**Background**

We sell garden watering goods through DIY chains and garden centres. Buyers with lawns of 100 to 300 m² want one sprinkler that they can move about on the hose and set to the shape of the lawn. We need an impact sprinkler on a sled base. About 100,000 a year will be made.

**Goals**

- Throw at least 9 m at 3 bar, using no more than 16 litres a minute.
- Water a sector adjustable from 30 to 330 degrees, or a full circle.
- Let the user soften the jet and shorten the throw. All settings are made by hand, without tools.
- Stand on a lawn without tipping or creeping, at up to 6 bar.

**Constraints**

- Working pressure is 2 to 4 bar; mains pressure can reach 6 bar, which it must hold without leaking.
- Hoses come with a G3/4 male end, 10 mm of thread, or with a half-inch garden quick coupling of 16 mm bore. Both must fit.
- We will also sell the head alone, for our risers. Their G1/2 sockets are bored 19 mm wide and 25 mm deep.
- Well and tank water carries grit of up to 3 mm, which must not reach the nozzle.
- It lives outdoors, wet and in the sun.
- Packed, with everything supplied, it must fit a box of 280 × 230 × 150 mm inside and weigh no more than 1.2 kg.
- Works cost: 10 euros at most.

We are a metalware firm with presses, bar lathes, moulding machines, die-casting cells for light and heavy alloys, wire benders, welding, tube bending and a paint line. Suppliers offer sand and investment castings, forgings, extrusions, rubber goods, plating and standard hardware.

# The design

### What the jet does to the base

Flow and stability both start at the nozzle. With a 3.5 mm bore (9.6 mm²), water at 3 bar leaves at 24.5 m/s, so the flow is at most 14 l/min. At 6 bar the reaction is 2 × 0.6 × 9.6 = 11.5 N, about 11 N after losses. A 4 mm bore would use up to 18 l/min and push with 14 N.

The jet rises at 25 degrees for throw. Its line crosses the head's axis 84.5 mm above the lawn. The nearest edge of the base is at the front, 63 mm from that axis. With 1.0 kg taken on the axis, the sprinkler tips at 9.81 × 63 / (0.906 × 84.5 − 0.423 × 63) = 12 N. That is above 11 N, but too narrowly to count on while mass and losses are estimates, and it decides the base.

| Choice | Taken | Rejected | Why |
|---|---|---|---|
| Base metal | zinc, 2 mm walls | aluminium, same walls | the 650 g sled would weigh 270 g, and the whole tip at under 8 N |
| Base plan | spine with two open wings, 245 mm across | compact block 80 mm wide, same mass | tips at 6.6 N |
| Water to the head | tube cast in the spine | separate pipe beneath | two more joints to seal, and more cost |
| Reversal | pawl thrown by an over-centre spring | pawl moved directly by the stop | could stall half engaged |
| Large head parts | painted zinc castings | brass castings | dearer metal, against a 10 euro limit |

The cost limit also confines brass to the small turned pieces with threads, seats and bearings.

Weight alone won't stop the sled creeping. At 6 bar it would need a grip of 10 / (9.8 + 4.6) = 0.69, more than smooth painted metal can count on from wet grass. So two pegs of 4 mm wire are pushed by hand through holes in the wings, 80 mm into the turf. If the sled grips not at all, each takes 5 N. I take soaked soil at 10 kPa of shear strength, which resists a wire with nine times that: 9 × 0.01 × 4 = 0.36 N/mm. Leaving out the top 6 mm, 74 mm of the peg bear. Pulled 16 mm above the ground, it turns about a point in the soil; 47.6 mm above that point hold, and 26.4 below it push the other way. That gives 0.36 × (47.6 − 26.4) = 7.6 N, and 15 N from the pair.

The pegs also help the narrow margin against tipping. They are loose, but their bent tops lie across the holes, so they lift out with the sled and don't stay in the lawn for the mower to find.

### Keeping water in while the head turns

A brass spindle hangs in a brass sleeve whose lower end is the G1/2 thread. Between the spindle's 18 mm foot and the sleeve's end lie a rubber washer, a PET washer and another rubber one. Pressure lifts the foot against them: 153 N at 6 bar (0.6 × 254 mm²). The rubber seals, and the PET slides.

The stack's friction also holds the head still while the arm swings. At 2 bar, where it is least, it gives about 0.2 × 51 N × 8 mm = 82 N mm, more than the 59 N mm that the arm spring at most reacts on the head. With the water off, a bearing spring of about 7 N lifts the head and keeps grit out of the stack.

### An arm that strikes and comes back

The jet enters behind a vane and is turned onto a spoon, which throws the arm out. A torsion spring returns it, and its tail strikes an anvil on the body. I estimate six to eight blows a second of some 250 N; both are to be tested.

The spring is 1 mm stainless wire with six turns of 20 mm mean diameter. Its rate is 190,000 / (64 × 20 × 6.08) = 24 N mm/rad. With 7 N mm of preload it reaches about 59 N mm at the arm's 122 degree limit, a wire stress of 600 MPa. One end passes right through the tail's rib, so it can't climb off; the other sits in a hole in the bridge.

The arm runs in two acetal bushes on a 4.9 mm stainless pin held at both ends. This keeps painted zinc off the pin.

### Turning back at the edge of the lawn

Two sprung steel collars grip the sleeve and are turned by hand. The head carries a wire trip pin against a collar's finger, which swings a lever through 28 degrees. A hairpin spring passes its dead point and snaps a pawl into the path of the arm's tail. The tail now strikes the pawl after 17 degrees, and the short blows drive the head back. A ramp on the pawl lets a returning arm ride over it. Folded up, the trip pin misses both collars, and the head runs full circle.

### Softening the jet by hand

A diffuser screw brings its point to the jet's axis. A shoulder stops it there, about 1 mm from the arm's vane, and a spring loads its thread against shaking loose. A sheet flap swings into the jet and shortens the throw. A wave washer presses the flap with about 95 N, to keep it where it is put.

### Two kinds of hose, and grit

A swivel nut takes the G3/4 hose end. Its washer's face lies 9 mm inside, so 10 mm of thread squeezes it. A moulded adapter screws into the same nut for quick couplings. A filter washer with 1.0 mm openings stops the grit.

### Materials and processes at 100,000 a year

| Pieces | Material | Process | What it asks of the shape |
|---|---|---|---|
| Sled | zinc, powder coated | die casting with a slide for the tube; tapped | open beneath, even walls, draft; peg holes in the line of draw |
| Body, arm, pawl | zinc, painted | die casting; reamed or tapped | cored holes, blended roots |
| Nut, tailpiece, sleeve, spindle, nozzle, flap bush | brass | turned from bar | thread reliefs, chamfers; broached key sockets in tailpiece and spindle |
| Flap, trip lever | stainless 304 | progressive die | one thickness, holes clear of bends |
| Pins, diffuser screw | stainless 304 | cold heading, thread rolling | small heads, steps that shrink toward the tip |
| Arm spring, hairpin, trip pin, collars | stainless 301 | wire and strip bending | mean bend radii of at least one wire |
| Bearing and diffuser springs | stainless 304 | coiling | closed ends |
| Pegs | stainless 304 | wire bending | one bend, a tapered point |
| Adapter; arm bushes | ASA; acetal | injection moulding | split mould; one straight pull |
| Flat washers, spring seat | EPDM, PET | die cutting | stock thicknesses |

The O-ring, wave washer and filter washer are bought in standard sizes.

### Order of assembly

1. Screw the nozzle into the body with sealant.
2. Turn the arm spring's foot into the rib, press in the bushes, slide the arm into the bridge with the spring part wound, and press in the fulcrum pin.
3. Fit the trip lever, hairpin, pawl and trip pin.
4. Press the flap bush through flap and wave washer into the body; add the diffuser spring and screw.
5. Spring the collars onto the sleeve. Push the spindle, with its washers, up through sleeve, seat and bearing spring, and screw it into the body with sealant.
6. Hold the nut to the sled with the tailpiece, push in the hose washer, and screw in the head. Both threads get sealant.
7. Wet-test, then pack with the adapter, filter and pegs.

### Check against the brief

| Target | Verdict |
|---|---|
| 9 m at 3 bar | to be tested; I expect about 11 m |
| 16 l/min at 3 bar | met: 14 at most |
| Sector 30 to 330 degrees, full circle | full circle met. Upper end met at nominal sizes only: 19 mm from the head's axis a finger takes up 12 degrees. The trip pin is 9.7 mm wide at the upper finger, and gets back 4.5 as the lever swings 4 degrees past its middle either way, so it takes up (9.7 − 4.5) × 57 / 19 = 16 degrees. The sector opens to 360 − 12 − 16 = 332 degrees; fingers of 20 degrees would stop it at 324. The 2 degrees to spare are 0.7 mm at the finger; bending tolerances and play are still to be summed, and the trip pin made narrower if they take more. Lower end met on paper: the hairpin takes the lever over 4 degrees past its middle and flips the pawl at 7.4, and the trip pin meets the fingers some 36 mm below the lever's pivot and 19 mm from the head's axis, so the sector closes to (4 + 7.4) × 36 / 19 = 22 degrees. The snap is to be tested at both ends |
| Soften and shorten the jet; no tools | provided; feel with wet hands to be tested |
| No tipping at 6 bar | not shown: 12 N against 11 leaves about a tenth, on estimates and level ground. Centre of mass, slope and the pegs' pull-out are to be worked out before release; if they fall short, the sled's front edge must move forward |
| No creeping at 6 bar | met on paper with both pegs pushed in: they hold 15 N against 10; to be tested in soaked turf, and the pegs' length with it |
| Work at 2 to 4 bar; tight at 6 bar | to be tested |
| G3/4, quick coupling, G1/2 | met: the hose's 10 mm of thread reaches the washer at 9; the adapter's 15.8 mm nipple enters the 16 mm bore; in a riser bored 19 mm wide and 25 deep the spindle's 18 mm foot ends 20.6 mm deep |
| Grit of 3 mm | met with the filter fitted: 1.0 mm openings |
| Outdoors, wet and sunny | to be tested; stainless, brass, coated zinc and ASA serve it |
| Box 280 × 230 × 150 mm | met: 246 × 204 × 134 with the flap folded back; the adapter lies in one wing's opening, the pegs in the other's |
| 1.2 kg | not shown for the packed product: about 1.1 kg with the pegs, which leaves some 0.1 kg for the carton; its board is to be chosen to suit |
| 10 euros | not costed; zinc castings and the cast-in tube serve it, and the pegs add some cost; a full costing is due before tooling is ordered |

Three more weak spots stay open. On smooth wet paving the sled can creep at high pressure, as it can on wet grass if the pegs are left out or lost; I size it for lawns, and add no mass for paving. The instructions must call for the pegs, and the buyer is still to be asked whether loose ones will do. From about 4 bar the arm may touch the bridge's far leg lightly at the end of its swing; it needs a stiffer spring, or the leg a soft stop. The flap's friction is only a little above the jet's torque at 6 bar; unless a sum with the lowest wet friction still holds it, the wave washer must be stronger.

design.py (build123d, millimetres) builds the pieces and their assembly, and ends with product, the parts list, where each made piece names the folder of its shop programs. Its other words: bodies: what moves as one, the first standing still; joins: how the copies of a body hold; joints: a tree, each at 0 in the pose drawn; flexible: thin and springy; stops: copies that meet at the end of a range; springs: their two ends; order: each copy with the way it comes from, and how far; show: about six seconds of the product at work; beside: lies by the product; in_place: wound, tied or threaded where it sits; yearly: how many are made in a year; spec: the ratings, loads, sizes and flows of such a product; turn: leaves its place by turning. Part 1 of 2:

FILE: design.py
"""Impact sprinkler on a sled base, with its quick-connect adapter and turf pegs."""
import math

from build123d import *


# Threads: major diameter, pitch
G34, G12 = (26.44, 1.814), (20.955, 1.814)  # ISO 228 G3/4 hose inlet, G1/2 head socket
THREAD_ANGLE, THREAD_FLAT, THREAD_DEPTH, NUT_MINOR = 55, 0.3, 1.16, 24.3  # Whitworth form of the G3/4 on nut and adapter
M18, M12, M8, M4 = (18, 1.5), (12, 1), (8, 1), (4, 0.7)
PLAY, PRESS = 0.1, 0.1  # running fits; knurls pressed into reamed holes. Pins, flap bush and diffuser screw are drawn without their knurls
EDGE = 0.5  # round edges of the head's castings

# Sled: x runs from the inlet along the spine, the head stands on the z axis
WALL = 2  # in zinc, heavy enough to stand against the jet at 6 bar
SLED_DRAFT, SLED_EDGE, SLED_CORNER = 3, 2.5, 4.5
FRONT, REAR, SPINE_W = -63, 114.5, 37
SPINE_H, SPINE_SLOPE = 26.8, 3.5
WING_H, WING_SLOPE = 16.5, 1
RAMP_FROM, RAMP = 27, 9.5
WING_TIP, WING_BOW = [(-38.5, 117.5), (33, 119)], 4.5
WINDOW_TIP, WINDOW_BOW, WINDOW_FRONT, WINDOW_REAR = [(-25.5, 103), (20, 105)], 3.5, -41, 81
BOSS_D, BOSS_TOP = 29, 45
NECK_D, NECK_X, NECK_FLAT, INLET_Z, LEDGE = 25, -68, 10, 17, (33, 16)
TUBE_D, SOCKET_D, SOCKET_FLOOR, RIBS_X = 15, 18, 9, (40, 77)
SOCKET_TAP, NECK_TAP = (G12, 17, 19, 23), (M18, 22.5, 16.5, 25)  # thread, its depth, drill, its depth
TURF_PEG, PEG_HOLE = (4, 100, 30, 5), 5  # wire, leg, grip, bend; the hole in the wing's top
PEG_HOLES_AT, PEGS_AT = [(5, 115), (5, -115)], [(-150, 20), (-112, 20)]  # the pegs are drawn lying beside the sled

# Inlet
NUT_D, NUT_WAIST, NUT_L, NUT_BAND, NUT_TEETH, KNURL = 31.8, 31, 20.5, 4.5, 72, 0.35
NUT_BORE, NUT_LIP, NUT_RECESS_D, NUT_RECESS_L = 20, 5, 27, 7  # the washer's face lies 9 inside, so a male thread of 10 squeezes it
TAIL_D, TAIL_NECK, TAIL_FLANGE_D, TAIL_FLANGE, TAIL_THREAD, TAIL_KEY = 19.7, NUT_LIP + 0.5, 23.8, 3.5, 20, 10
HOSE_WASHER = (26.8, 16, 3)  # outside, bore, thickness

# Bearing
HEX_AF, HEX_H, GROOVE_D, GROOVE_H, RIM_D, RIM_H = 22, 5.5, 19, 10.5, 21, 1.5
SLEEVE_THREAD, SLEEVE_BORE, RELIEF = 14, 14, 2  # the stud's length is that of ISO 1179
SLEEVE_H = HEX_H + GROOVE_H + RIM_H
SPINDLE_D, SPINDLE_BORE, SPINDLE_THREAD, FOOT_D, FOOT_H, KEY_DEPTH = SLEEVE_BORE - PLAY, 8, 14, 18, 3, 5
STUB_H = 4  # the body reaches down inside the spring, and takes the spindle
SEAL, THRUST = (18, SPINDLE_D, 1.5), (18, 14.2, 1)
SEAL_SQUEEZE = 0.2  # as the water squeezes each seal washer at 2.8 bar; when dry, the bearing spring only keeps them shut
SEAT = (19.5, 14.2, 2)
BEARING_SPRING = {"wire": 1, "outer": 18.5, "active_coils": 2, "free_length": 15, "fitted_length": 6.5}
HEAD_Z = BOSS_TOP + SLEEVE_H + SEAT[2] + BEARING_SPRING["fitted_length"]
FOOT_Z = BOSS_TOP - SLEEVE_THREAD - 2 * (SEAL[2] - SEAL_SQUEEZE) - THRUST[2]
COLLAR_T, COLLAR_W, COLLAR_BEND, COLLAR_GAP, COLLAR_PINCH = 0.8, 5, 3.6, 54, 0.1
COLLAR_R = GROOVE_D / 2 + COLLAR_T / 2 - COLLAR_PINCH
FINGER_NECK, FINGER_FLARE, FINGER_L, FINGER_TURN = 0.7, 8, 12, 31  # the finger's sides point at the axis; it is narrow, so that the sector opens past 330 degrees

# Body: x runs along the jet as seen from above, z = 0 is the underside of its skirt
HEAD_TURN, BRIDGE_TURN, ELEVATION, JET_Z = -72, -30, 25, 13.5
SKIRT_D, SKIRT_H, LUG_R, LUG_TURN, STEM_D, STEM_H, POST_D, POST_H = 19.4, 5.5, 11, 210, 15.6, 17, 8.6, 27
BRIDGE_W, BRIDGE_FOOT, BRIDGE_TOP, LEG_T = 6.4, 25.3, 16.8, 3.5
CAP_D, CAP_T, CAP_Z = 21, 2.5, 61
BARREL_D, BARREL_L, ANVIL_X, ANVIL_TOP = 12, 18, -24, 37.5
CHEEK_Y, CHEEK_T, CHEEK_L, CHEEK_LUG, SCREW_AT, PAD_H = -13.5, 2.5, 65, 1.5, 53.5, 4
NOZZLE_AF, NOZZLE_HEX, NOZZLE_L, NOZZLE_THREAD, NOZZLE_RELIEF, NOZZLE_BORE, NOZZLE_THROAT = 10, 4, 7, 9.5, 1.3, 3.5, 4.5
PIVOT_D, SHANK_D, CAP_HOLE, PIN_L = 5, 4, 5.5, 39  # the pivots of arm and pawl, and the holes that their pins are pressed into
SPINDLE_TAP, NOZZLE_TAP = (M12, 15.5, 11, 17), (M8, 11, 7, 14)

# Arm: vane and spoon are measured along the jet
BUSH = (13, PIVOT_D + PLAY, 4)  # flange, bore, the flange's thickness
HUB_BORE, BUSH_SPIGOT = 7, 5
ARM_Z, HUB_D, HUB_TOP, DISC_D, FLANGE_T = POST_H + BUSH[2], 10, 54, 19, 2.5
TAIL_W, TAIL_BLEND, RIB_W, RIB_BLEND, RIB_Z, HUB_FOOT, HUB_BLEND = 8, 6, 3.4, 20, 38.5, 12, 4
KEEL_X, KEEL_SOLE = (-6.7, -8, -31, -36), 2
TOE_X, TOE_L, TOE_Z, CATCH = -22, 6, 27, 17  # the toe lies square to the pawl at the angle of catch
WEIGHT_AT, WEIGHT, WEIGHT_W = (-41.5, 37.3), (12.3, 6.7), 9.4
VANE_FROM, VANE_TO, SPOON_FROM, SPOON_TO, SPOON_H, CHANNEL_H = 32, 60, 64, 80.5, 7.2, 5.5
COIL_WIRE, COIL_R, COIL_PITCH, COIL_Z, COIL_TURNS = 1, 10, 2.6, 39.1, 6 - BRIDGE_TURN / 360
COIL_BEND, COIL_LEADS, HOOK_R, HOOK_L, HOOK_HOLE = 1.2, (2.9, 3.9), 16.5, 5, (1.5, 5)
COIL_DROP, COIL_FOOT = 3.6, 6.5  # the spring's foot passes right through the tail's rib, so that it can't climb or work out

# Flap and diffuser
FLAP_T, FLAP_BEND, FLAP_HOLE, FLAP_TILT = 0.8, 1, 6.4, 20.5
BLADE_FROM, BLADE_TO, BLADE_Y, BLADE_L, BLADE_CORNER = -42, -18, -8.5, 17, 2
WAVE_WASHER, WAVE_H, WAVE_GAP = (12, FLAP_HOLE, 0.5), 1.1, 0.8  # one wave, drawn at its free height: in the gap behind the flap it presses with 95 N
SHOULDER_D, SHOULDER_H = 7.8, 2
JOURNAL_L, SPIGOT_D, SPIGOT_L = WAVE_GAP + FLAP_T, 5.5, CHEEK_T + PAD_H
CHEEK_LEAD = (SPIGOT_D, SPIGOT_L - 0.5)
SCREW_HEAD, SCREW_DIMPLE, SCREW_L, SCREW_POINT = (6.8, 4), (3.4, 0.4), 27.5, 3
DIFFUSER_SPRING = {"wire": 0.8, "outer": 6.8, "active_coils": 7, "free_length": 20, "fitted_length": 14}
SCREW_TURNS = (-16, 5)  # out of its thread; in until its shoulder meets the flap bush, with the point on the jet's axis and 1 clear of the vane
SCREW_SHOULDER, SCREW_RELIEF = (PIVOT_D - PLAY, DIFFUSER_SPRING["fitted_length"] - SCREW_TURNS[1] * M4[1]), (3.1, 1.2)

# Trip: drawn on planes across the jet, x to its left and y up
PAWL_AT, PIVOT_SPAN, PIVOT_LINE = Vector(4, 15), 20.5, 160
PLATE_X, PLATE_T, LEVER_X, PAWL_X = -7, 3, -14, -18.6
LEVER_T, LEVER_HOLE, LEVER_SWING, LEVER_EYE, LEVER_PEG = 1, 4, 28, 10, 6
EAR_AT, EAR_R, EAR_SPAN, EAR_BEND, EAR_HOLE, NOTCH = (12.5, -23.5, -4.7), 4, 9, 1, 1.8, (2, 1.6)
PAWL_T, HOOK_T, PAWL_SWING, PAWL_EYE, PAWL_PEG, PAWL_PEG_TURN, HUB_L = 3.5, 6, 14, 7.5, 7.3, 112, 12.5
PEG_D, SLOT_W, EYE_D, POST_FOOT, END_PLAY = 3.2, 3.8, 1.3, 5.2, 0.3
LEVER_STUD_D, PAWL_STUD_D, LEVER_SHANK, PAWL_SHANK = 6, 7.2, (3, 6), (SHANK_D, 10)  # a shank: its hole's diameter, its length
TOGGLE_WIRE, TOGGLE_PITCH, TOGGLE_TURNS, TOGGLE_LEG, TOGGLE_BEND, TOGGLE_HOOK = 0.7, 0.75, 2.5, 7.5, 0.8, 2.5
TRIP_WIRE, TRIP_BEND, TRIP_TAPER, TRIP_GAP, TRIP_DOWN = 1.4, 1.5, 13, 5.6, 52

# Pins: head (diameter, height), then each step's (diameter, length, and the cone at its end, if any). The knurled tips are stepped down, so that they pass the bearings
PIN_TIP = PIN_L - (CAP_Z - POST_H) + END_PLAY
FULCRUM_PIN = (7.5, 1.8), [(CAP_HOLE + PRESS, CAP_T), (PIVOT_D - PLAY, PIN_L - CAP_T - PIN_TIP, 0.7), (SHANK_D + PRESS, PIN_TIP)]
PAWL_PIN = (8.8, 2.8), [(PIVOT_D - PLAY, HUB_L + END_PLAY), (PAWL_SHANK[0] + PRESS, PAWL_SHANK[1])]
LEVER_PIN = (7, 1.8), [(LEVER_HOLE - PLAY, LEVER_T + END_PLAY), (LEVER_SHANK[0] + PRESS, LEVER_SHANK[1])]

# Adapter
ADAPTER_AT, ADAPTER_H, ADAPTER_THREAD = (-144, -14), 34, 11.5
NIPPLE_D, ORING, ORING_Z, ORING_SEAT = 15.8, (11.2, 2.65), 4, 11.5  # half-inch garden quick connector, whose 16 mm bore squeezes the ring
FILTER, MESH_DEPTH, MESH_PITCH, MESH_WIRE = (25.5, 16.5, 3.5), 2, 1.4, 0.4
MESH_HEM = (21, FILTER[1] - 0.4, MESH_WIRE)


def radial(r, angle):
    return Vector(r, 0).rotate(Axis.Z, angle)


def across(x, at=Vector(0, 0)):
    """A plane across the jet at x; its normal points forward."""
    return Plane((x, at.X, at.Y), x_dir=(0, 1, 0), z_dir=(1, 0, 0))


INLET = Pos(NECK_X, 0, INLET_Z) * Rot(0, -90, 0)  # z points out of the neck
HEAD = Pos(0, 0, HEAD_Z) * Rot(0, 0, HEAD_TURN)
BRIDGE, JET, FLIP = Rot(0, 0, BRIDGE_TURN), Pos(0, 0, JET_Z) * Rot(0, -ELEVATION, 0), Rot(180, 0, 0)
BRIDGE_SIDE, JET_SIDE = Plane(BRIDGE * Plane.XZ.location), Plane(JET * Plane.XZ.location)
STUB = Pos(0, 0, -STUB_H)
MUZZLE = JET * Pos(BARREL_L, 0, 0) * Rot(0, 90, 0)  # z points along the jet
DIFFUSER = JET * Pos(SCREW_AT, CHEEK_Y, 0) * Plane.XZ.location  # z points out of the cheek
HOOK_SEAT = BRIDGE * Pos(-HOOK_R, BRIDGE_W / 2, COIL_Z + COIL_PITCH * COIL_TURNS + 0.1) * Rot(-90, 0, 0)  # z points out of the far leg
LEVER_AT = PAWL_AT + radial(PIVOT_SPAN, PIVOT_LINE)
LEVER_STUD, PAWL_STUD = across(LEVER_X, LEVER_AT).location, across(PAWL_X, PAWL_AT).location
LEVER_PEG_AT, PAWL_PEG_AT = LEVER_AT - radial(LEVER_PEG, PIVOT_LINE), PAWL_AT + radial(PAWL_PEG, PAWL_PEG_TURN)
LEVER_EYE_AT = LEVER_AT - radial(LEVER_EYE, PIVOT_LINE + LEVER_SWING / 2)
PAWL_EYE_AT = PAWL_AT + radial(PAWL_EYE, PIVOT_LINE + PAWL_SWING / 2)
TOGGLE_R = ((LEVER_EYE_AT - PAWL_EYE_AT).length + EYE_D - TOGGLE_WIRE) / 2


class Outline(BaseSketchObject):
    """A polygon from corners (x, y) or (x, y, radius)."""

    def __init__(self, *corners, mode=Mode.ADD):
        with BuildLine() as rim:
            FilletPolyline([c[:2] for c in corners], radius=[c[2] if len(c) > 2 else 0 for c in corners], close=True)
        face = Face(rim.wire())
        super().__init__(face if face.normal_at().Z > 0 else -face, mode=mode)


def prism(plane, start, end, corners, taper=0):
    """An outline drawn on the plane and extruded along its normal, with draft toward the end."""
    way = plane.z_dir * (end - start)
    with BuildPart() as p:
        with BuildSketch(plane.offset(start)):
            Outline(*corners)
        extrude(amount=way.length, dir=way.normalized())
        if taper:
            sides = [f for f in p.faces() if abs(f.normal_at().dot(plane.z_dir)) < 0.5]
            draft(sides, Plane(plane.offset(start).origin, z_dir=way), taper)
    return p.part


def turned(*corners):
    """An outline of (radius, z) corners, revolved about z."""
    with BuildPart() as p:
        with BuildSketch(Plane.XZ):
            Outline(*corners)
        revolve()
    return p.part


def tapped(thread, depth, drill, drill_depth):
    """A blind tapped hole that runs down from z = 0, with the drill's point."""
    return turned((0, 0), (thread[0] / 2, 0), (thread[0] / 2, -depth), (drill / 2, -depth), (drill / 2, -drill_depth), (0, -drill_depth - 0.3 * drill))


def hexagon(af, start, end):
    with BuildPart() as p:
        with BuildSketch(Plane.XY.offset(start)):
            RegularPolygon(af / 2, 6, major_radius=False)
        extrude(amount=end - start)
    return p.part


def make_ring(outside, bore, thickness):
    with BuildPart() as p:
        with BuildSketch():
            Circle(outside / 2)
            Circle(bore / 2, mode=Mode.SUBTRACT)
        extrude(amount=thickness)
    return p.part


def make_spring(spring):
    return make_ring(spring["outer"], spring["outer"] - 2 * spring["wire"], spring["fitted_length"])


def top_edges(builder, faces):
    """The edges that lie on one, or between two, of the faces that look up."""
    edges = [e for f in builder.faces() if f.normal_at().Z > 0.9 for e in f.edges()]
    return [e for e in dict.fromkeys(edges) if edges.count(e) == faces]


def spine_top(inset=0):
    return Plane(Pos(0, 0, SPINE_H - inset) * Rot(0, SPINE_SLOPE, 0))


def sled_form(inset):
    """Spine and wings as a solid: the outside, or, set in by the wall, the hollow beneath."""
    w = SPINE_W / 2
    with BuildPart() as p:
        with BuildSketch() as plan:
            with BuildLine():
                Polyline(WING_TIP[0], (FRONT + 4.5, w + 5), (FRONT, w), (FRONT, 0), (REAR - 14, 0), (REAR - 5, w), WING_TIP[1])
                SagittaArc(*WING_TIP, WING_BOW)
            make_face()
            with BuildLine():
                Polyline(WINDOW_TIP[1], (WINDOW_REAR - 0.5, w + 6.5), (WINDOW_REAR, w), (WINDOW_FRONT, w), WINDOW_TIP[0])
                SagittaArc(*WINDOW_TIP, WINDOW_BOW)
            make_face(mode=Mode.SUBTRACT)
            fillet([v for v in plan.vertices() if v.Y > w + 1 or v.Y > 1 and v.X < 0], SLED_CORNER)
            mirror(about=Plane.XZ)
            with Locations((REAR / 2, 0)):
                RectangleRounded(REAR, SPINE_W, 4)
            if inset:
                offset(amount=-inset, kind=Kind.INTERSECTION)
        extrude(amount=SPINE_H + 7, dir=(0, 0, 1))
        draft(p.faces().filter_by(Axis.Z, reverse=True), Plane.XY, SLED_DRAFT)
        split(bisect_by=spine_top(inset), keep=Keep.BOTTOM)
        # the wings lie lower than the spine; their front bars ramp up to it
        beside = p.part.split(Plane(Pos(0, w - inset, 0) * Rot(SLED_DRAFT - 90, 0, 0)))
        above = beside.split(Plane(Pos(0, 0, WING_H - inset) * Rot(0, WING_SLOPE, 0)))
        for plane in (Plane(spine_top(inset).location * Pos(0, RAMP_FROM, 0) * Rot(-RAMP, 0, 0)), Plane.YZ):
            add([above.split(plane), above.split(plane).mirror(Plane.XZ)], mode=Mode.SUBTRACT)
        fillet(top_edges(p, 2), 30)
        fillet([e for e in top_edges(p, 1) if abs(e.center().Y) > w or e.center().Z > WING_H], SLED_EDGE - inset)
    return p.part


def tube_core():
    return INLET * turned((0, NECK_X + 3), (TUBE_D / 2 - 0.6, NECK_X + 3), (TUBE_D / 2 + 0.4, 0), (0, 0))


def trough(bore):
    """The metal round the water tube, which hangs from the spine's top."""
    r = bore / 2 + WALL
    return prism(Plane.YZ, FRONT, 0, [(-r - 1.4, BOSS_TOP), (0.2 - r, INLET_Z - r, r - 0.6), (r - 0.2, INLET_Z - r, r - 0.6), (r + 1.4, BOSS_TOP)])


def sled_casting():
    cup, floor = SOCKET_D / 2 + WALL, SOCKET_FLOOR - WALL
    with BuildPart() as hollow:  # round the water tube, the socket and two ribs
        with BuildPart(mode=Mode.PRIVATE) as metal:
            add([trough(TUBE_D), trough(M18[0]).split(Plane(Pos(NECK_X + NECK_TAP[3] + 1, 0, 0) * Rot(0, -90 + SLED_DRAFT, 0)))])
            add(turned((0, floor), (cup, floor, 3), (cup + 1.8, BOSS_TOP), (0, BOSS_TOP)))
            for x in RIBS_X:
                add(prism(Plane.XZ, -SPINE_W / 2, SPINE_W / 2, [(x - 0.6, 6), (x + 0.6, 6), (x + 1.5, SPINE_H), (x - 1.5, SPINE_H)]))
        add(sled_form(WALL))
        add(metal.part, mode=Mode.SUBTRACT)
        fillet(hollow.edges(Select.NEW), 0.8)
    with BuildPart() as p:
        add(sled_form(0))
        fillet([e for e in p.edges() if e.center().X > WINDOW_REAR - 3 and 0 < SPINE_W / 2 - abs(e.center().Y) < 1 and e.is_interior], 1.5)  # the rear bars blend into the spine
        add(turned((0, SPINE_H - 2), (BOSS_D / 2, SPINE_H - 2), (BOSS_D / 2 - 0.7, BOSS_TOP, 1), (0, BOSS_TOP)))
        fillet([e for e in p.edges(Select.LAST) if e.geom_type == GeomType.ELLIPSE], 0.8)
        # the spine's top runs on over the neck, and its front has a ledge
        root, flat = FRONT + 2.5, NECK_FLAT / 2
        neck = INLET * turned((0, NECK_X - root), (NECK_D / 2, NECK_X - root), (NECK_D / 2 - 0.2, 0, 0.8), (0, 0))
        neck += prism(Plane.YZ, root + 2, NECK_X + 0.8, [(-2 * flat, INLET_Z + 5), (2 * flat, INLET_Z + 5), (flat - 1, INLET_Z + 15), (1 - flat, INLET_Z + 15)], 2)
        add(neck.split(Plane(spine_top().location * Pos(root, 0, -0.05) * Rot(0, -SPINE_SLOPE - 2, 0)), Keep.BOTTOM))
        add(prism(Plane.XY, 0, LEDGE[1], [(FRONT - 0.2, -LEDGE[0] / 2, 0.5), (root - 0.6, -LEDGE[0] / 2), (root - 0.6, LEDGE[0] / 2), (FRONT - 0.2, LEDGE[0] / 2, 0.5)], 1))
        add(hollow.part, mode=Mode.SUBTRACT)
        # cored waterway
        add(turned((0, SOCKET_FLOOR), (SOCKET_D / 2 - 0.4, SOCKET_FLOOR, 1.5), (SOCKET_D / 2 + 0.3, BOSS_TOP), (0, BOSS_TOP)), mode=Mode.SUBTRACT)
        add(tube_core(), mode=Mode.SUBTRACT)
        # cored holes for the turf pegs, through the wings' tops
        add([Pos(*at) * turned((0, WING_H - 5), (PEG_HOLE / 2 + 0.1, WING_H - 5), (PEG_HOLE / 2, WING_H + 2), (0, WING_H + 2)) for at in PEG_HOLES_AT], mode=Mode.SUBTRACT)
    return p.part


def make_sled():
    with BuildPart() as p:
        add(sled_casting())
        add([Pos(0, 0, BOSS_TOP) * tapped(*SOCKET_TAP), INLET * tapped(*NECK_TAP)], mode=Mode.SUBTRACT)
    return p.part


def thread_turn(mouth, root):
    """One turn of the groove of a G3/4 thread, between these radii."""
    wide = THREAD_FLAT / 2 + abs(mouth - root) * math.tan(math.radians(THREAD_ANGLE / 2))
    with BuildPart() as p:
        with BuildSketch(Plane.XZ):
            Outline((mouth, wide), (root, THREAD_FLAT / 2), (root, -THREAD_FLAT / 2), (mouth, -wide))
        sweep(path=Edge.make_helix(G34[1], G34[1], root), is_frenet=True)
    return p.part

def make_nut():
    r, waist, lip, crest, recess = NUT_D / 2, NUT_WAIST / 2, NUT_BORE / 2, NUT_MINOR / 2, NUT_LIP + NUT_RECESS_L
    groove = thread_turn(crest - 0.1, G34[0] / 2)
    with BuildPart() as p:
        add(turned((lip, 0), (r - 1, 0), (r, 1), (r, 1 + NUT_BAND), (waist, 2 + NUT_BAND), (waist, NUT_L - NUT_BAND - 1), (r, NUT_L - NUT_BAND), (r, NUT_L - 0.5), (r - 0.5, NUT_L),
                   (crest + 1.3, NUT_L), (crest, NUT_L - 1.3), (crest, recess), (NUT_RECESS_D / 2, recess), (NUT_RECESS_D / 2, NUT_LIP), (lip, NUT_LIP)))
        with BuildSketch(), PolarLocations(r, NUT_TEETH):  # knurl
            RegularPolygon(KNURL, 4)
        extrude(amount=NUT_L, mode=Mode.SUBTRACT)
        for turn in range(6):
            add(Pos(0, 0, NUT_L - turn * G34[1]) * groove, mode=Mode.SUBTRACT)
    return p.part


def make_tailpiece():
    r, bore, face = M18[0] / 2, TAIL_KEY / 2 + 0.1, TAIL_NECK + TAIL_FLANGE
    with BuildPart() as p:
        add(turned((bore, -TAIL_THREAD), (r - 1, -TAIL_THREAD), (r, 1 - TAIL_THREAD), (r, -RELIEF), (r - 1, -RELIEF), (r - 1, 0), (TAIL_D / 2, 0),
                   (TAIL_D / 2, TAIL_NECK), (TAIL_FLANGE_D / 2, TAIL_NECK), (TAIL_FLANGE_D / 2, face), (bore, face)))
        add(hexagon(TAIL_KEY, -TAIL_THREAD, face), mode=Mode.SUBTRACT)  # takes a hexagon key
    return p.part


def make_sleeve():
    bore, r, rim = SLEEVE_BORE / 2, G12[0] / 2, SLEEVE_H - RIM_H
    with BuildPart() as p:
        add(hexagon(HEX_AF, -SLEEVE_THREAD, SLEEVE_H))
        add(turned((bore, -SLEEVE_THREAD), (r - 1.2, -SLEEVE_THREAD), (r, 1.2 - SLEEVE_THREAD), (r, -RELIEF), (r - 1.2, -RELIEF), (r - 1.2, 0), (HEX_AF / 2 + 2, 0), (HEX_AF / 2 + 2, HEX_H - 1.2), (HEX_AF / 2, HEX_H),
                   (GROOVE_D / 2, HEX_H), (GROOVE_D / 2, rim), (RIM_D / 2, rim), (RIM_D / 2, SLEEVE_H - 0.5), (RIM_D / 2 - 0.5, SLEEVE_H), (bore, SLEEVE_H)), mode=Mode.INTERSECT)
    return p.part

def make_spindle():
    r, bore, foot = M12[0] / 2, SPINDLE_BORE / 2, FOOT_Z - HEAD_Z + STUB_H
    with BuildPart() as p:
        add(turned((bore, SPINDLE_THREAD), (r - 0.7, SPINDLE_THREAD), (r, SPINDLE_THREAD - 0.7), (r, RELIEF), (r - 0.7, RELIEF), (r - 0.7, 0), (SPINDLE_D / 2 - 0.3, 0), (SPINDLE_D / 2, -0.8),
                   (SPINDLE_D / 2, foot), (FOOT_D / 2, foot), (FOOT_D / 2, foot - FOOT_H), (bore, foot - FOOT_H)))
        add(hexagon(SPINDLE_BORE, foot - FOOT_H, foot - FOOT_H + KEY_DEPTH), mode=Mode.SUBTRACT)  # takes a hexagon key
    return p.part


NECK_TURN = math.degrees(math.asin((COLLAR_BEND + FINGER_NECK) / (COLLAR_R + COLLAR_BEND)))
FINGER_R = (COLLAR_BEND + FINGER_NECK + radial(FINGER_L, FINGER_FLARE).Y) / math.cos(math.radians(FINGER_FLARE)) - COLLAR_BEND


def make_collar():
    """A sprung band with a looped finger along x, open at the back."""
    with BuildPart() as p:
        with BuildLine() as path:
            band = CenterArc((0, 0), COLLAR_R, 180 - COLLAR_GAP / 2, NECK_TURN + COLLAR_GAP / 2 - 180)
            bend = JernArc(band @ 1, band % 1, COLLAR_BEND, 90 - NECK_TURN + FINGER_FLARE)
            leg = PolarLine(bend @ 1, FINGER_L, FINGER_FLARE)
            JernArc(leg @ 1, leg % 1, FINGER_R, -90 - FINGER_FLARE)
            mirror(about=Plane.XZ)
        with BuildSketch(Plane(band @ 0, x_dir=(0, 0, 1), z_dir=band % 0)):
            Rectangle(COLLAR_W, COLLAR_T)
        sweep(path=path.wire())
    return p.part


WINDOW = [(4 - BRIDGE_FOOT, 26.5, 3), (-6, 25.5), (0, 25.9), (0, 18), (BRIDGE_FOOT - 4.1, 27.5), (BRIDGE_TOP - LEG_T, CAP_Z), (LEG_T - BRIDGE_TOP, CAP_Z)]
DIAGONAL = BRIDGE * Rot(0, 0, -math.degrees(math.atan2(BRIDGE_W / 2, BRIDGE_TOP - LEG_T + 0.6)))  # x runs from corner to corner of the window


def bridge_line(side, y):
    """Where the near (-1) or far (1) face of the bridge lies y to the left of the jet."""
    turn = math.radians(-BRIDGE_TURN)
    return (side * BRIDGE_W / 2 - y * math.cos(turn)) / math.sin(turn), y


def barrel_core():
    """What a level core can reach of the sloping bore."""
    level = Pos(MUZZLE.position) * Rot(0, 90, 0) * turned((0, -14), (2.3, -14), (2.9, 3), (0, 3))
    return level & MUZZLE * turned((0, -14), (3.2, -14), (3.2, 5), (0, 5))


def pin_core():
    """Cores the fulcrum pin's holes in cap and post."""
    return turned((0, CAP_Z), (2.55, CAP_Z), (2.45, CAP_Z - 4), (2.45, POST_H + 1), (1.7, POST_H + 1), (1.55, CAP_Z - PIN_L - 1), (0, CAP_Z - PIN_L - 1))


def lead_core(d, depth):
    """Cores a lead for a drilled hole of this size."""
    return turned((0, 0), (0.43 * d, 0), (0.43 * d - depth / 30, -depth), (0, -depth))


def body_casting():
    half, inner, under = BRIDGE_W / 2, CHEEK_Y + CHEEK_T, CAP_Z - CAP_T
    with BuildPart() as p:
        # bridge: two legs, and the cap, whose underside has draft
        with BuildSketch(Plane(BRIDGE).offset(CAP_Z)) as cap:
            Circle(CAP_D / 2)
            Rectangle(2 * BRIDGE_TOP - 4, BRIDGE_W)
            fillet([v for v in cap.vertices() if abs(v.X) < CAP_D / 2], 4)
        extrude(amount=-CAP_T)
        add(DIAGONAL * prism(Plane.YZ, -20, 20, [(0, under), (12, under + 0.3), (12, CAP_Z), (-12, CAP_Z), (-12, under + 0.3)]), mode=Mode.INTERSECT)
        legs = prism(BRIDGE_SIDE, -half, half, [(-BRIDGE_FOOT, 25, 2), (-7, 10, 2), (5, 14, 2), (BRIDGE_FOOT, 24.5, 1.2), (BRIDGE_TOP, CAP_Z, 1.2), (-BRIDGE_TOP, CAP_Z, 1.2)])
        add(legs - prism(BRIDGE_SIDE, -half, half, WINDOW))
        fillet(p.faces().sort_by(Axis.Z)[-1].edges().filter_by(GeomType.CIRCLE), EDGE)
        # the cheek runs on beside the jet, from a hollowed root
        cheek = prism(Plane.XY, 0, CAP_Z, [(0, 0), bridge_line(-1, -4), bridge_line(-1, CHEEK_Y), (CHEEK_L, CHEEK_Y), (CHEEK_L, inner), bridge_line(1, inner), bridge_line(1, 0)])
        saddle = prism(Plane(JET), -9, 9, [(5, 0), (8, -5), (BARREL_L, -8), (BARREL_L, 0)])
        band = prism(Plane(JET * Rot(89, 0, 0)), -1, 15, [(0, -6.4), (CHEEK_L, -6.4, 1), (CHEEK_L, -3.5, 1), (CHEEK_L - CHEEK_LUG, -1.5, 1), (CHEEK_L - CHEEK_LUG, 7, 4), (26, 7), (22, 6.2), (0, 6.2)])
        cheek = (cheek + saddle) & band
        add(cheek.fillet(EDGE, cheek.faces().sort_by(Axis.Y)[0].edges().filter_by(Axis.Z, reverse=True)))
        add(prism(JET_SIDE, 15, -1, [(-2, -9), (BARREL_L - 3, -9), (BARREL_L - 1, 4, 1), (1, 4)], 2), mode=Mode.SUBTRACT)
        add(DIFFUSER * turned((0, 0), (5.5, 0), (5, -SPIGOT_L, 0.5), (0, -SPIGOT_L)))
        # stub, skirt with its lug, stem, post and barrel
        add(turned((0, -STUB_H), (STEM_D / 2 - 0.1, -STUB_H, 0.4), (STEM_D / 2, 0, 0.3), (SKIRT_D / 2 - 0.1, 0, 0.4), (SKIRT_D / 2, SKIRT_H - 0.5), (SKIRT_D / 2 - 0.4, SKIRT_H), (STEM_D / 2, SKIRT_H + 0.4, 0.5),
                   (STEM_D / 2, STEM_H, 2), (POST_D / 2, STEM_H + 3.5, 1), (POST_D / 2, POST_H - 0.1), (BUSH[1] / 2, POST_H), (0, POST_H + 0.15)))
        add(Rot(0, 0, LUG_TURN) * prism(Plane.XY, SKIRT_H - 0.5, 1, [(STEM_D / 2, -2), (STEM_D / 2, 2), (LUG_R, 2, 0.8), (LUG_R, -2, 0.8)], 2))
        add(MUZZLE * turned((0, -BARREL_L), (BARREL_D / 2, -BARREL_L), (BARREL_D / 2, 0), (0, 0)))
        # anvil that the arm strikes
        anvil = prism(Plane.XZ, -12, -TAIL_W / 2, [(ANVIL_X, POST_H, 1), (ANVIL_X + 4, POST_H, 1), (ANVIL_X + 6.1, ANVIL_TOP, 1), (ANVIL_X, ANVIL_TOP, 1)], 1)
        add(anvil.split(BRIDGE_SIDE.offset(half - EDGE / 2)))
        # bracket for the trip, with two studs and two stop pegs
        with BuildPart():
            with BuildSketch(across(PLATE_X - PLATE_T)):
                with Locations(LEVER_AT, PAWL_AT, PAWL_PEG_AT):
                    Circle(LEVER_STUD_D / 2 + 0.5)
                make_hull()
            extrude(amount=PLATE_T)
            add(prism(Plane.XY, 0, POST_H, [(PLATE_X, 0), (PLATE_X - 0.5, -20), (PAWL_X, -20), (PAWL_X, 20), (PLATE_X - 0.5, 20)]), mode=Mode.INTERSECT)
        for x, stud, stud_d, peg, length in ((LEVER_X, LEVER_AT, LEVER_STUD_D, LEVER_PEG_AT, LEVER_T + 0.1), (PAWL_X, PAWL_AT, PAWL_STUD_D, PAWL_PEG_AT, PAWL_T)):
            with BuildSketch(across(x)):
                for at, d in ((stud, stud_d), (peg, POST_FOOT)):
                    with Locations(at):
                        Circle(d / 2)
                make_hull()
            extrude(amount=PLATE_X - 1 - x, taper=-1)
            add(across(x, peg).location * turned((0, -length), (PEG_D / 2 - 0.03, -length, 0.3), (PEG_D / 2, 0), (0, 0)))
        # cores
        add(turned((0, -STUB_H), (5.25, -STUB_H), (5, 11), (4.8, 16), (2.5, 18.5), (0, 18.5)), mode=Mode.SUBTRACT)
        add([barrel_core(), pin_core()], mode=Mode.SUBTRACT)
        add(prism(Plane.XZ, -14, 0, [(-15, 23, 1.2), (-5.5, 23, 1.2), (-8.5, 16.5, 1.2)], 2).split(BRIDGE_SIDE, Keep.BOTTOM), mode=Mode.SUBTRACT)
        add([DIFFUSER * lead_core(*CHEEK_LEAD), LEVER_STUD * FLIP * lead_core(*LEVER_SHANK), PAWL_STUD * FLIP * lead_core(*PAWL_SHANK)], mode=Mode.SUBTRACT)
    return p.part


def make_body():
    with BuildPart() as p:
        add(body_casting())
        add([STUB * FLIP * tapped(*SPINDLE_TAP), MUZZLE * tapped(*NOZZLE_TAP)], mode=Mode.SUBTRACT)
        with Locations((0, 0, CAP_Z)):
            Hole(CAP_HOLE / 2, CAP_T + 1)
            Hole(SHANK_D / 2, PIN_L + 1)
        with Locations(DIFFUSER):
            Hole(SPIGOT_D / 2, SPIGOT_L)
        for stud, (d, length) in ((LEVER_STUD, LEVER_SHANK), (PAWL_STUD, PAWL_SHANK)):
            with Locations(stud * FLIP):
                Hole(d / 2, length + 1)
        with Locations(HOOK_SEAT):  # takes the arm spring's hook
            Hole(HOOK_HOLE[0] / 2, HOOK_HOLE[1])
    return p.part


def make_nozzle():
    r, bore, throat = M8[0] / 2, NOZZLE_BORE / 2, NOZZLE_THROAT / 2
    with BuildPart() as p:
        add(hexagon(NOZZLE_AF, -NOZZLE_THREAD, NOZZLE_L))
        add(turned((throat, -NOZZLE_THREAD), (r - 0.7, -NOZZLE_THREAD), (r, 0.7 - NOZZLE_THREAD), (r, -NOZZLE_RELIEF), (r - 0.7, -NOZZLE_RELIEF), (r - 0.7, 0), (NOZZLE_AF / 2 + 1, 0), (NOZZLE_AF / 2 + 1, NOZZLE_HEX - 0.6),
                   (NOZZLE_AF / 2, NOZZLE_HEX), (r, NOZZLE_HEX), (r - 1, NOZZLE_L), (bore, NOZZLE_L), (bore, 2.3), (throat, 2)), mode=Mode.INTERSECT)
    return p.part


ARM_NEAR = [(0, -2.5), (VANE_FROM, -3.3, 30), (56, 1.5, 15), (68, 15, 15), (72.5, 23.2, 6), (SPOON_TO, 23.2, 0.8)]
PORT = [(SPOON_FROM, 21.2), (VANE_TO, 9.5)]  # the water crosses here, from the vane's back to the spoon's face
ARM_FAR = [(SPOON_TO - 2, 31, 0.8), (70, 30.5, 10), (53, 7.5, 10), (VANE_FROM, 6, 30), (0, 6)]


def arm_channel():
    """The rooms that open to the near side: a pocket in the root, the jet's way in, and the spoon."""
    pocket = prism(JET_SIDE, 4, -1, [(15.6, 17.8, 0.8), (14.4, 15.5, 0.8), (25, 10.2, 2), (VANE_FROM, 10.2, 0.6)], 3)
    way_in = prism(JET_SIDE, 4, -4.2, [(19, 8.4), (19, 1.3 - CHANNEL_H), (VANE_FROM + 0.2, 0.2 - CHANNEL_H, 0.8), (VANE_FROM + 0.2, 8.4, 2)], 3)
    spoon = prism(Plane(JET), -10, 10, [(VANE_TO - 1, -4), (SPOON_TO + 7, -4), (SPOON_TO - 0.8, 27), (SPOON_TO - 2, 27), (SPOON_TO - 3.5, 29.3, 1.5), (70.8, 28.9, 8), (SPOON_FROM + 0.6, 21.1), *PORT])
    return [pocket, way_in, spoon & prism(JET_SIDE, 3, -33, [(50, -CHANNEL_H), (90, -CHANNEL_H), (90, CHANNEL_H), (50, CHANNEL_H)], 0.8)]


def oval(start, end):
    """The counterweight's ellipse, lofted from (depth, inset) to (depth, inset), with a round edge at the end."""
    with BuildPart() as p:
        for depth, inset in (start, end):
            with BuildSketch(Plane.XZ.offset(depth)), Locations(WEIGHT_AT):
                Ellipse(WEIGHT[0] - inset, WEIGHT[1] - inset)
        loft()
        fillet(p.edges().filter_by_position(Axis.Y, -end[0] - 0.01, -end[0] + 0.01), EDGE)
    return p.part


def keyhole(d, width, blend):
    """A round that blends into a bar along the tail."""
    with BuildSketch() as plan:
        Circle(d / 2)
        Rectangle(-WEIGHT_AT[0], width, align=(Align.MAX, Align.CENTER))
        fillet([v for v in plan.vertices() if -d / 2 < v.X < 0], blend)
    return plan.sketch


def arm_tail():
    """Hub and tail. The blows bend and twist the tail, so its flange and rib blend into disc and hub."""
    top, w, end = ARM_Z + FLANGE_T, TAIL_W / 2, TOE_L / 2
    with BuildPart() as p:
        extrude(Pos(0, 0, ARM_Z) * keyhole(DISC_D, TAIL_W, TAIL_BLEND), FLANGE_T)
        add(prism(across(0), WEIGHT_AT[0], DISC_D, [(-DISC_D, ARM_Z), (DISC_D, ARM_Z), (DISC_D, top - 0.6), (0, top), (-DISC_D, top - 0.6)]), mode=Mode.INTERSECT)
        with BuildPart():
            extrude(Pos(0, 0, ARM_Z) * keyhole(HUB_FOOT, RIB_W, RIB_BLEND), HUB_TOP - ARM_Z)
            add(turned((0, ARM_Z), (-2 * WEIGHT_AT[0], ARM_Z), (-2 * WEIGHT_AT[0], RIB_Z), (HUB_FOOT / 2 - 0.3, RIB_Z, HUB_BLEND), (HUB_D / 2, HUB_TOP), (0, HUB_TOP)), mode=Mode.INTERSECT)
        sides = [e for f in p.faces().filter_by(lambda f: abs(f.normal_at().Z) < 0.01) for e in f.edges()]
        fillet([e for e in sides if sides.count(e) == 1 and e.center().Z > ARM_Z + 1 and e.center().X > WEIGHT_AT[0] + 1], EDGE)
        # the keel's sole reaches past the raised pawl's ramp, and presses the pawl down when the arm comes back over it
        keel = prism(across(0), KEEL_X[-1], KEEL_X[0], [(-0.5, ARM_Z), (w - KEEL_SOLE, TOE_Z, 1), (w - 0.2, TOE_Z, 1), (w, ARM_Z)])
        add(keel & prism(Plane.XZ, -w, w, list(zip(KEEL_X, (ARM_Z, TOE_Z, TOE_Z, ARM_Z)))))
        # the toe that the pawl catches
        plan = prism(Plane.XY, TOE_Z, top - 1, [(-end, 3), (0.2 - end, -6), (end - 0.2, -6), (end, 3)])
        section = prism(across(0), -TOE_L, TOE_L, [(-4.3, TOE_Z + 0.2), (-4.3, TOE_Z + 0.8), (-1.1, ARM_Z, 0.8), (-3.1, ARM_Z), (-2, top), (6, top), (6, TOE_Z)])
        add(Pos(TOE_X, 0, 0) * (plan & Rot(0, 0, -CATCH) * section))
    return p.part


def make_arm():
    with BuildPart() as p:
        # front: two flanges, with the root wall, the vane and the spoon between them
        add(prism(JET_SIDE, 4, -33, [(10.6, 14.6), (23, 8.7, 3), (24.5, 0.9 - SPOON_H, 1), (35, -SPOON_H), (85, -SPOON_H), (85, SPOON_H), (42.5, SPOON_H, 12), (13.3, 20.8)], 0.6))
        add(prism(Plane(JET), -10, 25, ARM_NEAR + ARM_FAR), mode=Mode.INTERSECT)
        fillet([e for e in p.edges() if abs((e % 0.5).dot(JET_SIDE.y_dir)) < 0.5 and e.center().X > 20], EDGE)
        add(arm_channel(), mode=Mode.SUBTRACT)
        # the water runs behind the vane, which turns it 56 degrees, onto the spoon
        back = prism(JET_SIDE, -24, 4, [(VANE_FROM - 1, -CHANNEL_H), (SPOON_FROM + 2, -CHANNEL_H), (SPOON_FROM + 2, CHANNEL_H), (41, CHANNEL_H, 12), (VANE_FROM - 1, 8.4)], 0.8)
        add(back & prism(Plane(JET), -10, 25, [(VANE_FROM - 1, -2.8), (54.8, 3, 14), (VANE_TO - 0.7, 9.7), *PORT[::-1], (SPOON_FROM + 0.1, 24), (VANE_FROM - 2, 24)]), mode=Mode.SUBTRACT)
        add(arm_tail())
        # counterweight, dished on both sides
        half, dish = oval((0, 0), (WEIGHT_W / 2, 0.1)), oval((WEIGHT_W / 2, 1.8), (WEIGHT_W / 2 - 2, 2.2))
        add([half, half.mirror(Plane.XZ)])
        add([dish, dish.mirror(Plane.XZ)], mode=Mode.SUBTRACT)
        with Locations((0, 0, HUB_TOP)):
            Hole(HUB_BORE / 2, HUB_TOP - ARM_Z)
        # takes the arm spring's foot, and is cored from both sides
        eye = Pos(-COIL_R, 0, COIL_Z - COIL_DROP) * Rot(90, 0, 0) * turned((0, 0), (HOOK_HOLE[0] / 2, 0), (HOOK_HOLE[0] / 2 + 0.1, RIB_W), (0, RIB_W))
        add([eye, eye.mirror(Plane.XZ)], mode=Mode.SUBTRACT)
    return p.part


def make_arm_bush():
    """Its spigot is pressed into the hub; the bore runs on the fulcrum pin, and the flange on post or cap."""
    r, bore, h, spigot = BUSH[0] / 2, BUSH[1] / 2, BUSH[2], (HUB_BORE + PRESS) / 2
    return turned((bore, -BUSH_SPIGOT), (spigot - 0.3, -BUSH_SPIGOT), (spigot, 0.6 - BUSH_SPIGOT), (spigot, 0), (r, 0), (r - 0.1, h, 0.3), (bore + 0.2, h), (bore, 0))


def wire(path, d):
    with BuildPart() as p:
        with BuildSketch(Plane(path @ 0, z_dir=path % 0)):
            Circle(d / 2)
        sweep(path=path)
    return p.part


def arm_spring_path():
    """Left-hand coil; one end hooks through the tail's rib, the other into a hole in the far leg of the bridge, and the preload keeps them there."""
    with BuildLine() as path:
        coil = Helix(COIL_PITCH, COIL_PITCH * COIL_TURNS, COIL_R, lefthand=True)
        foot, head = coil @ 0 - coil % 0 * COIL_LEADS[0], coil @ 1 + coil % 1 * COIL_LEADS[1]
        heel, hook = Vector(foot.X, foot.Y, -COIL_DROP), head + radial(HOOK_R - COIL_R, -360 * COIL_TURNS)
        FilletPolyline(heel - (0, COIL_FOOT, 0), heel, foot, coil @ 0, radius=COIL_BEND)
        FilletPolyline(coil @ 1, head, hook, hook - coil % 1 * HOOK_L, radius=COIL_BEND)
    return path.wire()


def make_arm_spring():
    return wire(arm_spring_path(), COIL_WIRE)

def toggle_path():
    """Over-centre hairpin: its hooks stand on the x axis, and press lever and pawl apart."""
    with BuildLine() as path:
        coil = Helix(TOGGLE_PITCH, TOGGLE_PITCH * TOGGLE_TURNS, TOGGLE_R, center=(0, -TOGGLE_LEG, 0), lefthand=True)
        foot, head = coil @ 0 - coil % 0 * TOGGLE_LEG, coil @ 1 + coil % 1 * TOGGLE_LEG
        FilletPolyline(foot - (0, 0, TOGGLE_HOOK), foot, coil @ 0, radius=TOGGLE_BEND)
        FilletPolyline(coil @ 1, head, head + (0, 0, TOGGLE_HOOK), radius=TOGGLE_BEND)
    return path.wire()


def make_toggle_spring():
    return wire(toggle_path(), TOGGLE_WIRE)


def pin_shank(steps):
    """The (radius, z) corners of a shank, from its head down to the axis."""
    z, shank = 0, []
    for d, length, *cone in steps:
        shank += [(d / 2, z), (d / 2, z - length + sum(cone))]
        z -= length
    return shank[:-1] + [(d / 2, z + 0.5), (d / 2 - 0.3, z), (0, z)]


def make_pin(head, steps):
    """A dome-headed pin that runs down from z = 0."""
    d, h = head
    with BuildPart() as p:
        with BuildSketch(Plane.XZ):
            with BuildLine():
                Polyline((d / 2, h / 3), (d / 2, 0), *pin_shank(steps), (0, h))
                TangentArc((0, h), (d / 2, h / 3), tangent=(1, 0))
            make_face()
        revolve()
    return p.part


FLAP_OUTLINE = [(BLADE_TO, BLADE_Y), (BLADE_TO, -7.5, 0.5), (7.3, -7.5, 7), (7.3, 10.7, 7.3), (BLADE_FROM, -6.8, 1), (BLADE_FROM, BLADE_Y)]


def make_flap():
    y = BLADE_Y - FLAP_BEND
    with BuildPart() as p:
        with BuildSketch():
            Outline(*FLAP_OUTLINE)
            Circle(FLAP_HOLE / 2, mode=Mode.SUBTRACT)
        extrude(amount=FLAP_T)
        add(prism(across(0), BLADE_FROM, BLADE_TO, [(BLADE_Y + 0.4, 0), (BLADE_Y + 0.4, FLAP_T), (y - FLAP_T, FLAP_T, FLAP_BEND + FLAP_T), (y - FLAP_T, -BLADE_L), (y, -BLADE_L), (y, 0, FLAP_BEND)]))
        fillet(p.edges().filter_by(Axis.Y).group_by(Axis.Z)[0], BLADE_CORNER)
    return p.part


def make_flap_bush():
    """Its knurled spigot is pressed into the cheek; the flap turns on its journal, the diffuser screw in its thread."""
    bore, journal, top = M4[0] / 2, (FLAP_HOLE - PLAY) / 2, JOURNAL_L + SHOULDER_H
    spigot = (SPIGOT_D + PRESS) / 2
    return turned((bore, -SPIGOT_L), (spigot - 0.3, -SPIGOT_L), (spigot, 0.5 - SPIGOT_L), (spigot, 0), (journal, 0), (journal, JOURNAL_L), (SHOULDER_D / 2, JOURNAL_L), (SHOULDER_D / 2, top), (bore, top))

def make_wave_washer():
    r, t = WAVE_WASHER[0] / 2, WAVE_WASHER[2]
    with BuildPart() as p:
        with BuildSketch(Plane.XZ):
            with BuildLine():
                lower, upper = (ThreePointArc((-r, z), (0, z + WAVE_H - t), (r, z)) for z in (0, t))
                Line(lower @ 0, upper @ 0)
                Line(lower @ 1, upper @ 1)
            make_face()
        extrude(amount=r + 1, both=True)
        add(make_ring(2 * r - 0.02, WAVE_WASHER[1], 2 * WAVE_H), mode=Mode.INTERSECT)
    return p.part


def make_screw():
    (r, shoulder, relief, thread, dimple), h, stop = (size[0] / 2 for size in (SCREW_HEAD, SCREW_SHOULDER, SCREW_RELIEF, M4, SCREW_DIMPLE)), SCREW_HEAD[1], -SCREW_SHOULDER[1]
    return turned((0, h - SCREW_DIMPLE[1]), (dimple - 0.4, h - SCREW_DIMPLE[1]), (dimple, h), (r, h, 0.8), (r, 0, 0.3), (shoulder, 0), (shoulder, stop),
                  (relief, stop), (relief, stop - SCREW_RELIEF[1]), (thread, stop - SCREW_RELIEF[1]), (thread, SCREW_POINT - SCREW_L), (0.3, -SCREW_L), (0, -SCREW_L))


def slot_ends(r, start, swing):
    """The end centres of a slot that meets its peg at both ends of the swing."""
    first, last = radial(r, start), radial(r, start + swing)
    spare = (last - first).normalized() * (SLOT_W - PEG_D) / 2
    return first + spare, last - spare


PAWL_SLOT = slot_ends(PAWL_PEG, PAWL_PEG_TURN, PAWL_SWING)
LEVER_SLOT = slot_ends(LEVER_PEG, PIVOT_LINE - 180 - LEVER_SWING / 2, LEVER_SWING)


PAWL_OUTLINE = [(3.5, -3.5, 3), (0, 10.3, 2), (-6, 9.7, 2), (-11, 5.5, 4), (-19.4, 5.5, 2), (-15.9, 11.3, 0.6), (-21.5, 10.9, 12), (-31, 3.8, 1), (-32, -2.5, 1), (-19, -4, 8)]  # the hook's face is square to the pivot
PAWL_FRONT = [(5, 0), (-21, 0, 4), (-33, 5)]


def make_pawl():
    with BuildPart() as p:
        add(prism(Plane.XY, 6, -7, PAWL_OUTLINE, 1))
        add(prism(Plane.XZ, -13, 6, PAWL_FRONT + [(-33, 2), (-20, -HOOK_T, 3), (-14, -HOOK_T, 4), (-9, -PAWL_T, 4), (5, -PAWL_T)]), mode=Mode.INTERSECT)
        fillet([e for e in p.edges() if abs((e % 0.5).Z) < 0.8 and abs((e % 0.5).Y) < 0.999], EDGE)
        add(turned((0, 0), (4.2, 0), (4, -HUB_L, 0.5), (0, -HUB_L)))
        with BuildSketch():
            SlotCenterPoint(sum(PAWL_SLOT) / 2, PAWL_SLOT[0], SLOT_W)
            with Locations(PAWL_EYE_AT - PAWL_AT):
                Circle(EYE_D / 2)
        extrude(amount=-PAWL_T, mode=Mode.SUBTRACT)
        Hole(PIVOT_D / 2, HUB_L)
    return p.part


LEG_LEFT, LEG_RIGHT = (EAR_AT[0] + side * (EAR_SPAN / 2 - LEVER_T - EAR_BEND) for side in (-1, 1))
LEG_TOP = EAR_AT[1] + EAR_R + 1
LEVER_OUTLINE = [(LEG_RIGHT, LEG_TOP), (LEG_RIGHT, -16.5, 1.5), (12.2, -14, 3), (12.2, 0.7, 2), (1, 4.2, 3.5), (-7.5, 1.5, 3.5), (5.5, -15, 4), (LEG_LEFT, -17, 1), (LEG_LEFT, LEG_TOP)]


def ear_outline(root):
    """From the root round the hole at the origin; the trip pin clicks into the notch."""
    (w, depth), r = NOTCH, EAR_R
    return [(root, r), (r, r, r - 0.1), (r, -r, r - w), (w / 2, -r), (0, depth - r, 0.4), (-w / 2, -r), (root, -r)]


def make_lever():
    x, y, z = EAR_AT
    out, inside = EAR_SPAN / 2, EAR_SPAN / 2 - LEVER_T
    with BuildPart() as p:
        # two ears for the trip pin
        channel = [(out, 0, EAR_BEND + LEVER_T), (out, z - EAR_R), (inside, z - EAR_R), (inside, -LEVER_T, EAR_BEND)]
        add(Pos(x, y) * prism(Plane.XZ, -EAR_R, EAR_R, channel + [(-u, *rest) for u, *rest in channel[::-1]]))
        with BuildSketch(Plane(EAR_AT, x_dir=(0, 0, -1), z_dir=(1, 0, 0))):
            Outline(*ear_outline(z))
            Circle(EAR_HOLE / 2, mode=Mode.SUBTRACT)
        extrude(amount=out, both=True, mode=Mode.INTERSECT)
        with BuildSketch():
            Outline(*LEVER_OUTLINE, (LEG_LEFT, y), (LEG_RIGHT, y))
            Circle(LEVER_HOLE / 2, mode=Mode.SUBTRACT)
            SlotCenterPoint(sum(LEVER_SLOT) / 2, LEVER_SLOT[0], SLOT_W, mode=Mode.SUBTRACT)
            with Locations(-radial(LEVER_EYE, PIVOT_LINE)):
                Circle(EYE_D / 2, mode=Mode.SUBTRACT)
        extrude(amount=-LEVER_T)
    return p.part


def trip_pin_path():
    """A hairpin whose ends turn into the lever's ears, and whose legs press on their rims."""
    slope = math.tan(math.radians(TRIP_TAPER))
    half = EAR_SPAN / 2 + math.hypot(1, slope) * TRIP_WIRE / 2 + EAR_R * slope
    with BuildLine() as path:
        FilletPolyline((TRIP_GAP / 2, 0), (half, 0), (0, -half / slope), (-half, 0), (-TRIP_GAP / 2, 0), radius=TRIP_BEND)
    return path.wire()


def make_trip_pin():
    return wire(trip_pin_path(), TRIP_WIRE)


def make_turf_peg():
    """Its leg runs down from the origin to a tapered point, its grip along x."""
    d, leg, grip, bend = TURF_PEG
    with BuildLine() as path:
        FilletPolyline((0, 0, -leg), (0, 0, 0), (grip, 0, 0), radius=bend)
    with BuildPart() as p:
        add(wire(path.wire(), d))
        add(turned((0, -leg), (d / 4, -leg), (d / 4 + leg / 2, 0), (d / 4 + leg / 2, d), (0, d)), mode=Mode.INTERSECT)
    return p.part


def make_adapter():
    r, z, crest, seat = NIPPLE_D / 2, ADAPTER_H - ADAPTER_THREAD, G34[0] / 2 - PLAY, ORING_SEAT / 2
    groove = Rot(0, 0, 10) * thread_turn(crest + 0.1, crest - THREAD_DEPTH)  # runs out at the shoulder, just past the gate
    with BuildPart() as p:
        add(turned((4.4, 0), (r - 1, 0), (r, 1.2), (r, ORING_Z - 1.7), (seat, ORING_Z - 1.55, 0.5), (seat, ORING_Z + 1.55, 0.5), (r, ORING_Z + 1.7), (r, 9), (6.5, 9.5, 0.6), (6.5, 13, 1), (r, 14.5, 1), (r, z - 1, 0.8),
                   (crest, z), (crest, ADAPTER_H - 0.8), (crest - 0.8, ADAPTER_H), (9.9, ADAPTER_H), (9.7, z + 2.5, 1), (4.7, z + 1, 1)))
        for turn in range(8):
            add(Pos(0, 0, z + turn * G34[1]) * groove, mode=Mode.SUBTRACT)
    return p.part


def make_o_ring():
    with BuildPart() as p:
        Torus(sum(ORING) / 2, ORING[1] / 2)
    return p.part


def make_filter_rim():
    r, bore, h = FILTER[0] / 2, FILTER[1] / 2, FILTER[2]
    with BuildPart() as p:
        add(turned((bore, 0), (r, 0, 0.4), (r, h, 0.4), (bore, h, 0.4)))
        add(Pos(0, 0, 1) * make_ring(*MESH_HEM), mode=Mode.SUBTRACT)
        with PolarLocations(r, 2):  # lugs that hold it in a nut
            Cylinder(0.8, h / 2, align=(Align.CENTER, Align.CENTER, Align.MIN))
    return p.part


def make_filter_mesh():
    r = FILTER[1] / 2
    with BuildPart() as p:
        with BuildSketch(Plane.XZ):
            with BuildLine():
                lower = TangentArc((0, -MESH_DEPTH), (r, 1), tangent=(1, 0))
                upper = TangentArc((0, MESH_WIRE - MESH_DEPTH), (r, 1 + MESH_WIRE), tangent=(1, 0))
                Line(lower @ 0, upper @ 0)
                Line(lower @ 1, upper @ 1)
            make_face()
        revolve()
        with BuildSketch():  # the weave as square holes
            with Locations([c for c in GridLocations(MESH_PITCH, MESH_PITCH, 12, 12) if c.position.length < r - 1]):
                Rectangle(MESH_PITCH - MESH_WIRE, MESH_PITCH - MESH_WIRE)
        extrude(amount=MESH_DEPTH + 1, both=True, mode=Mode.SUBTRACT)
        add(Pos(0, 0, 1) * make_ring(*MESH_HEM))
    return p.part


LEVER = HEAD * LEVER_STUD * Rot(0, 0, LEVER_SWING / 2)
EARS = LEVER * Pos(*EAR_AT)
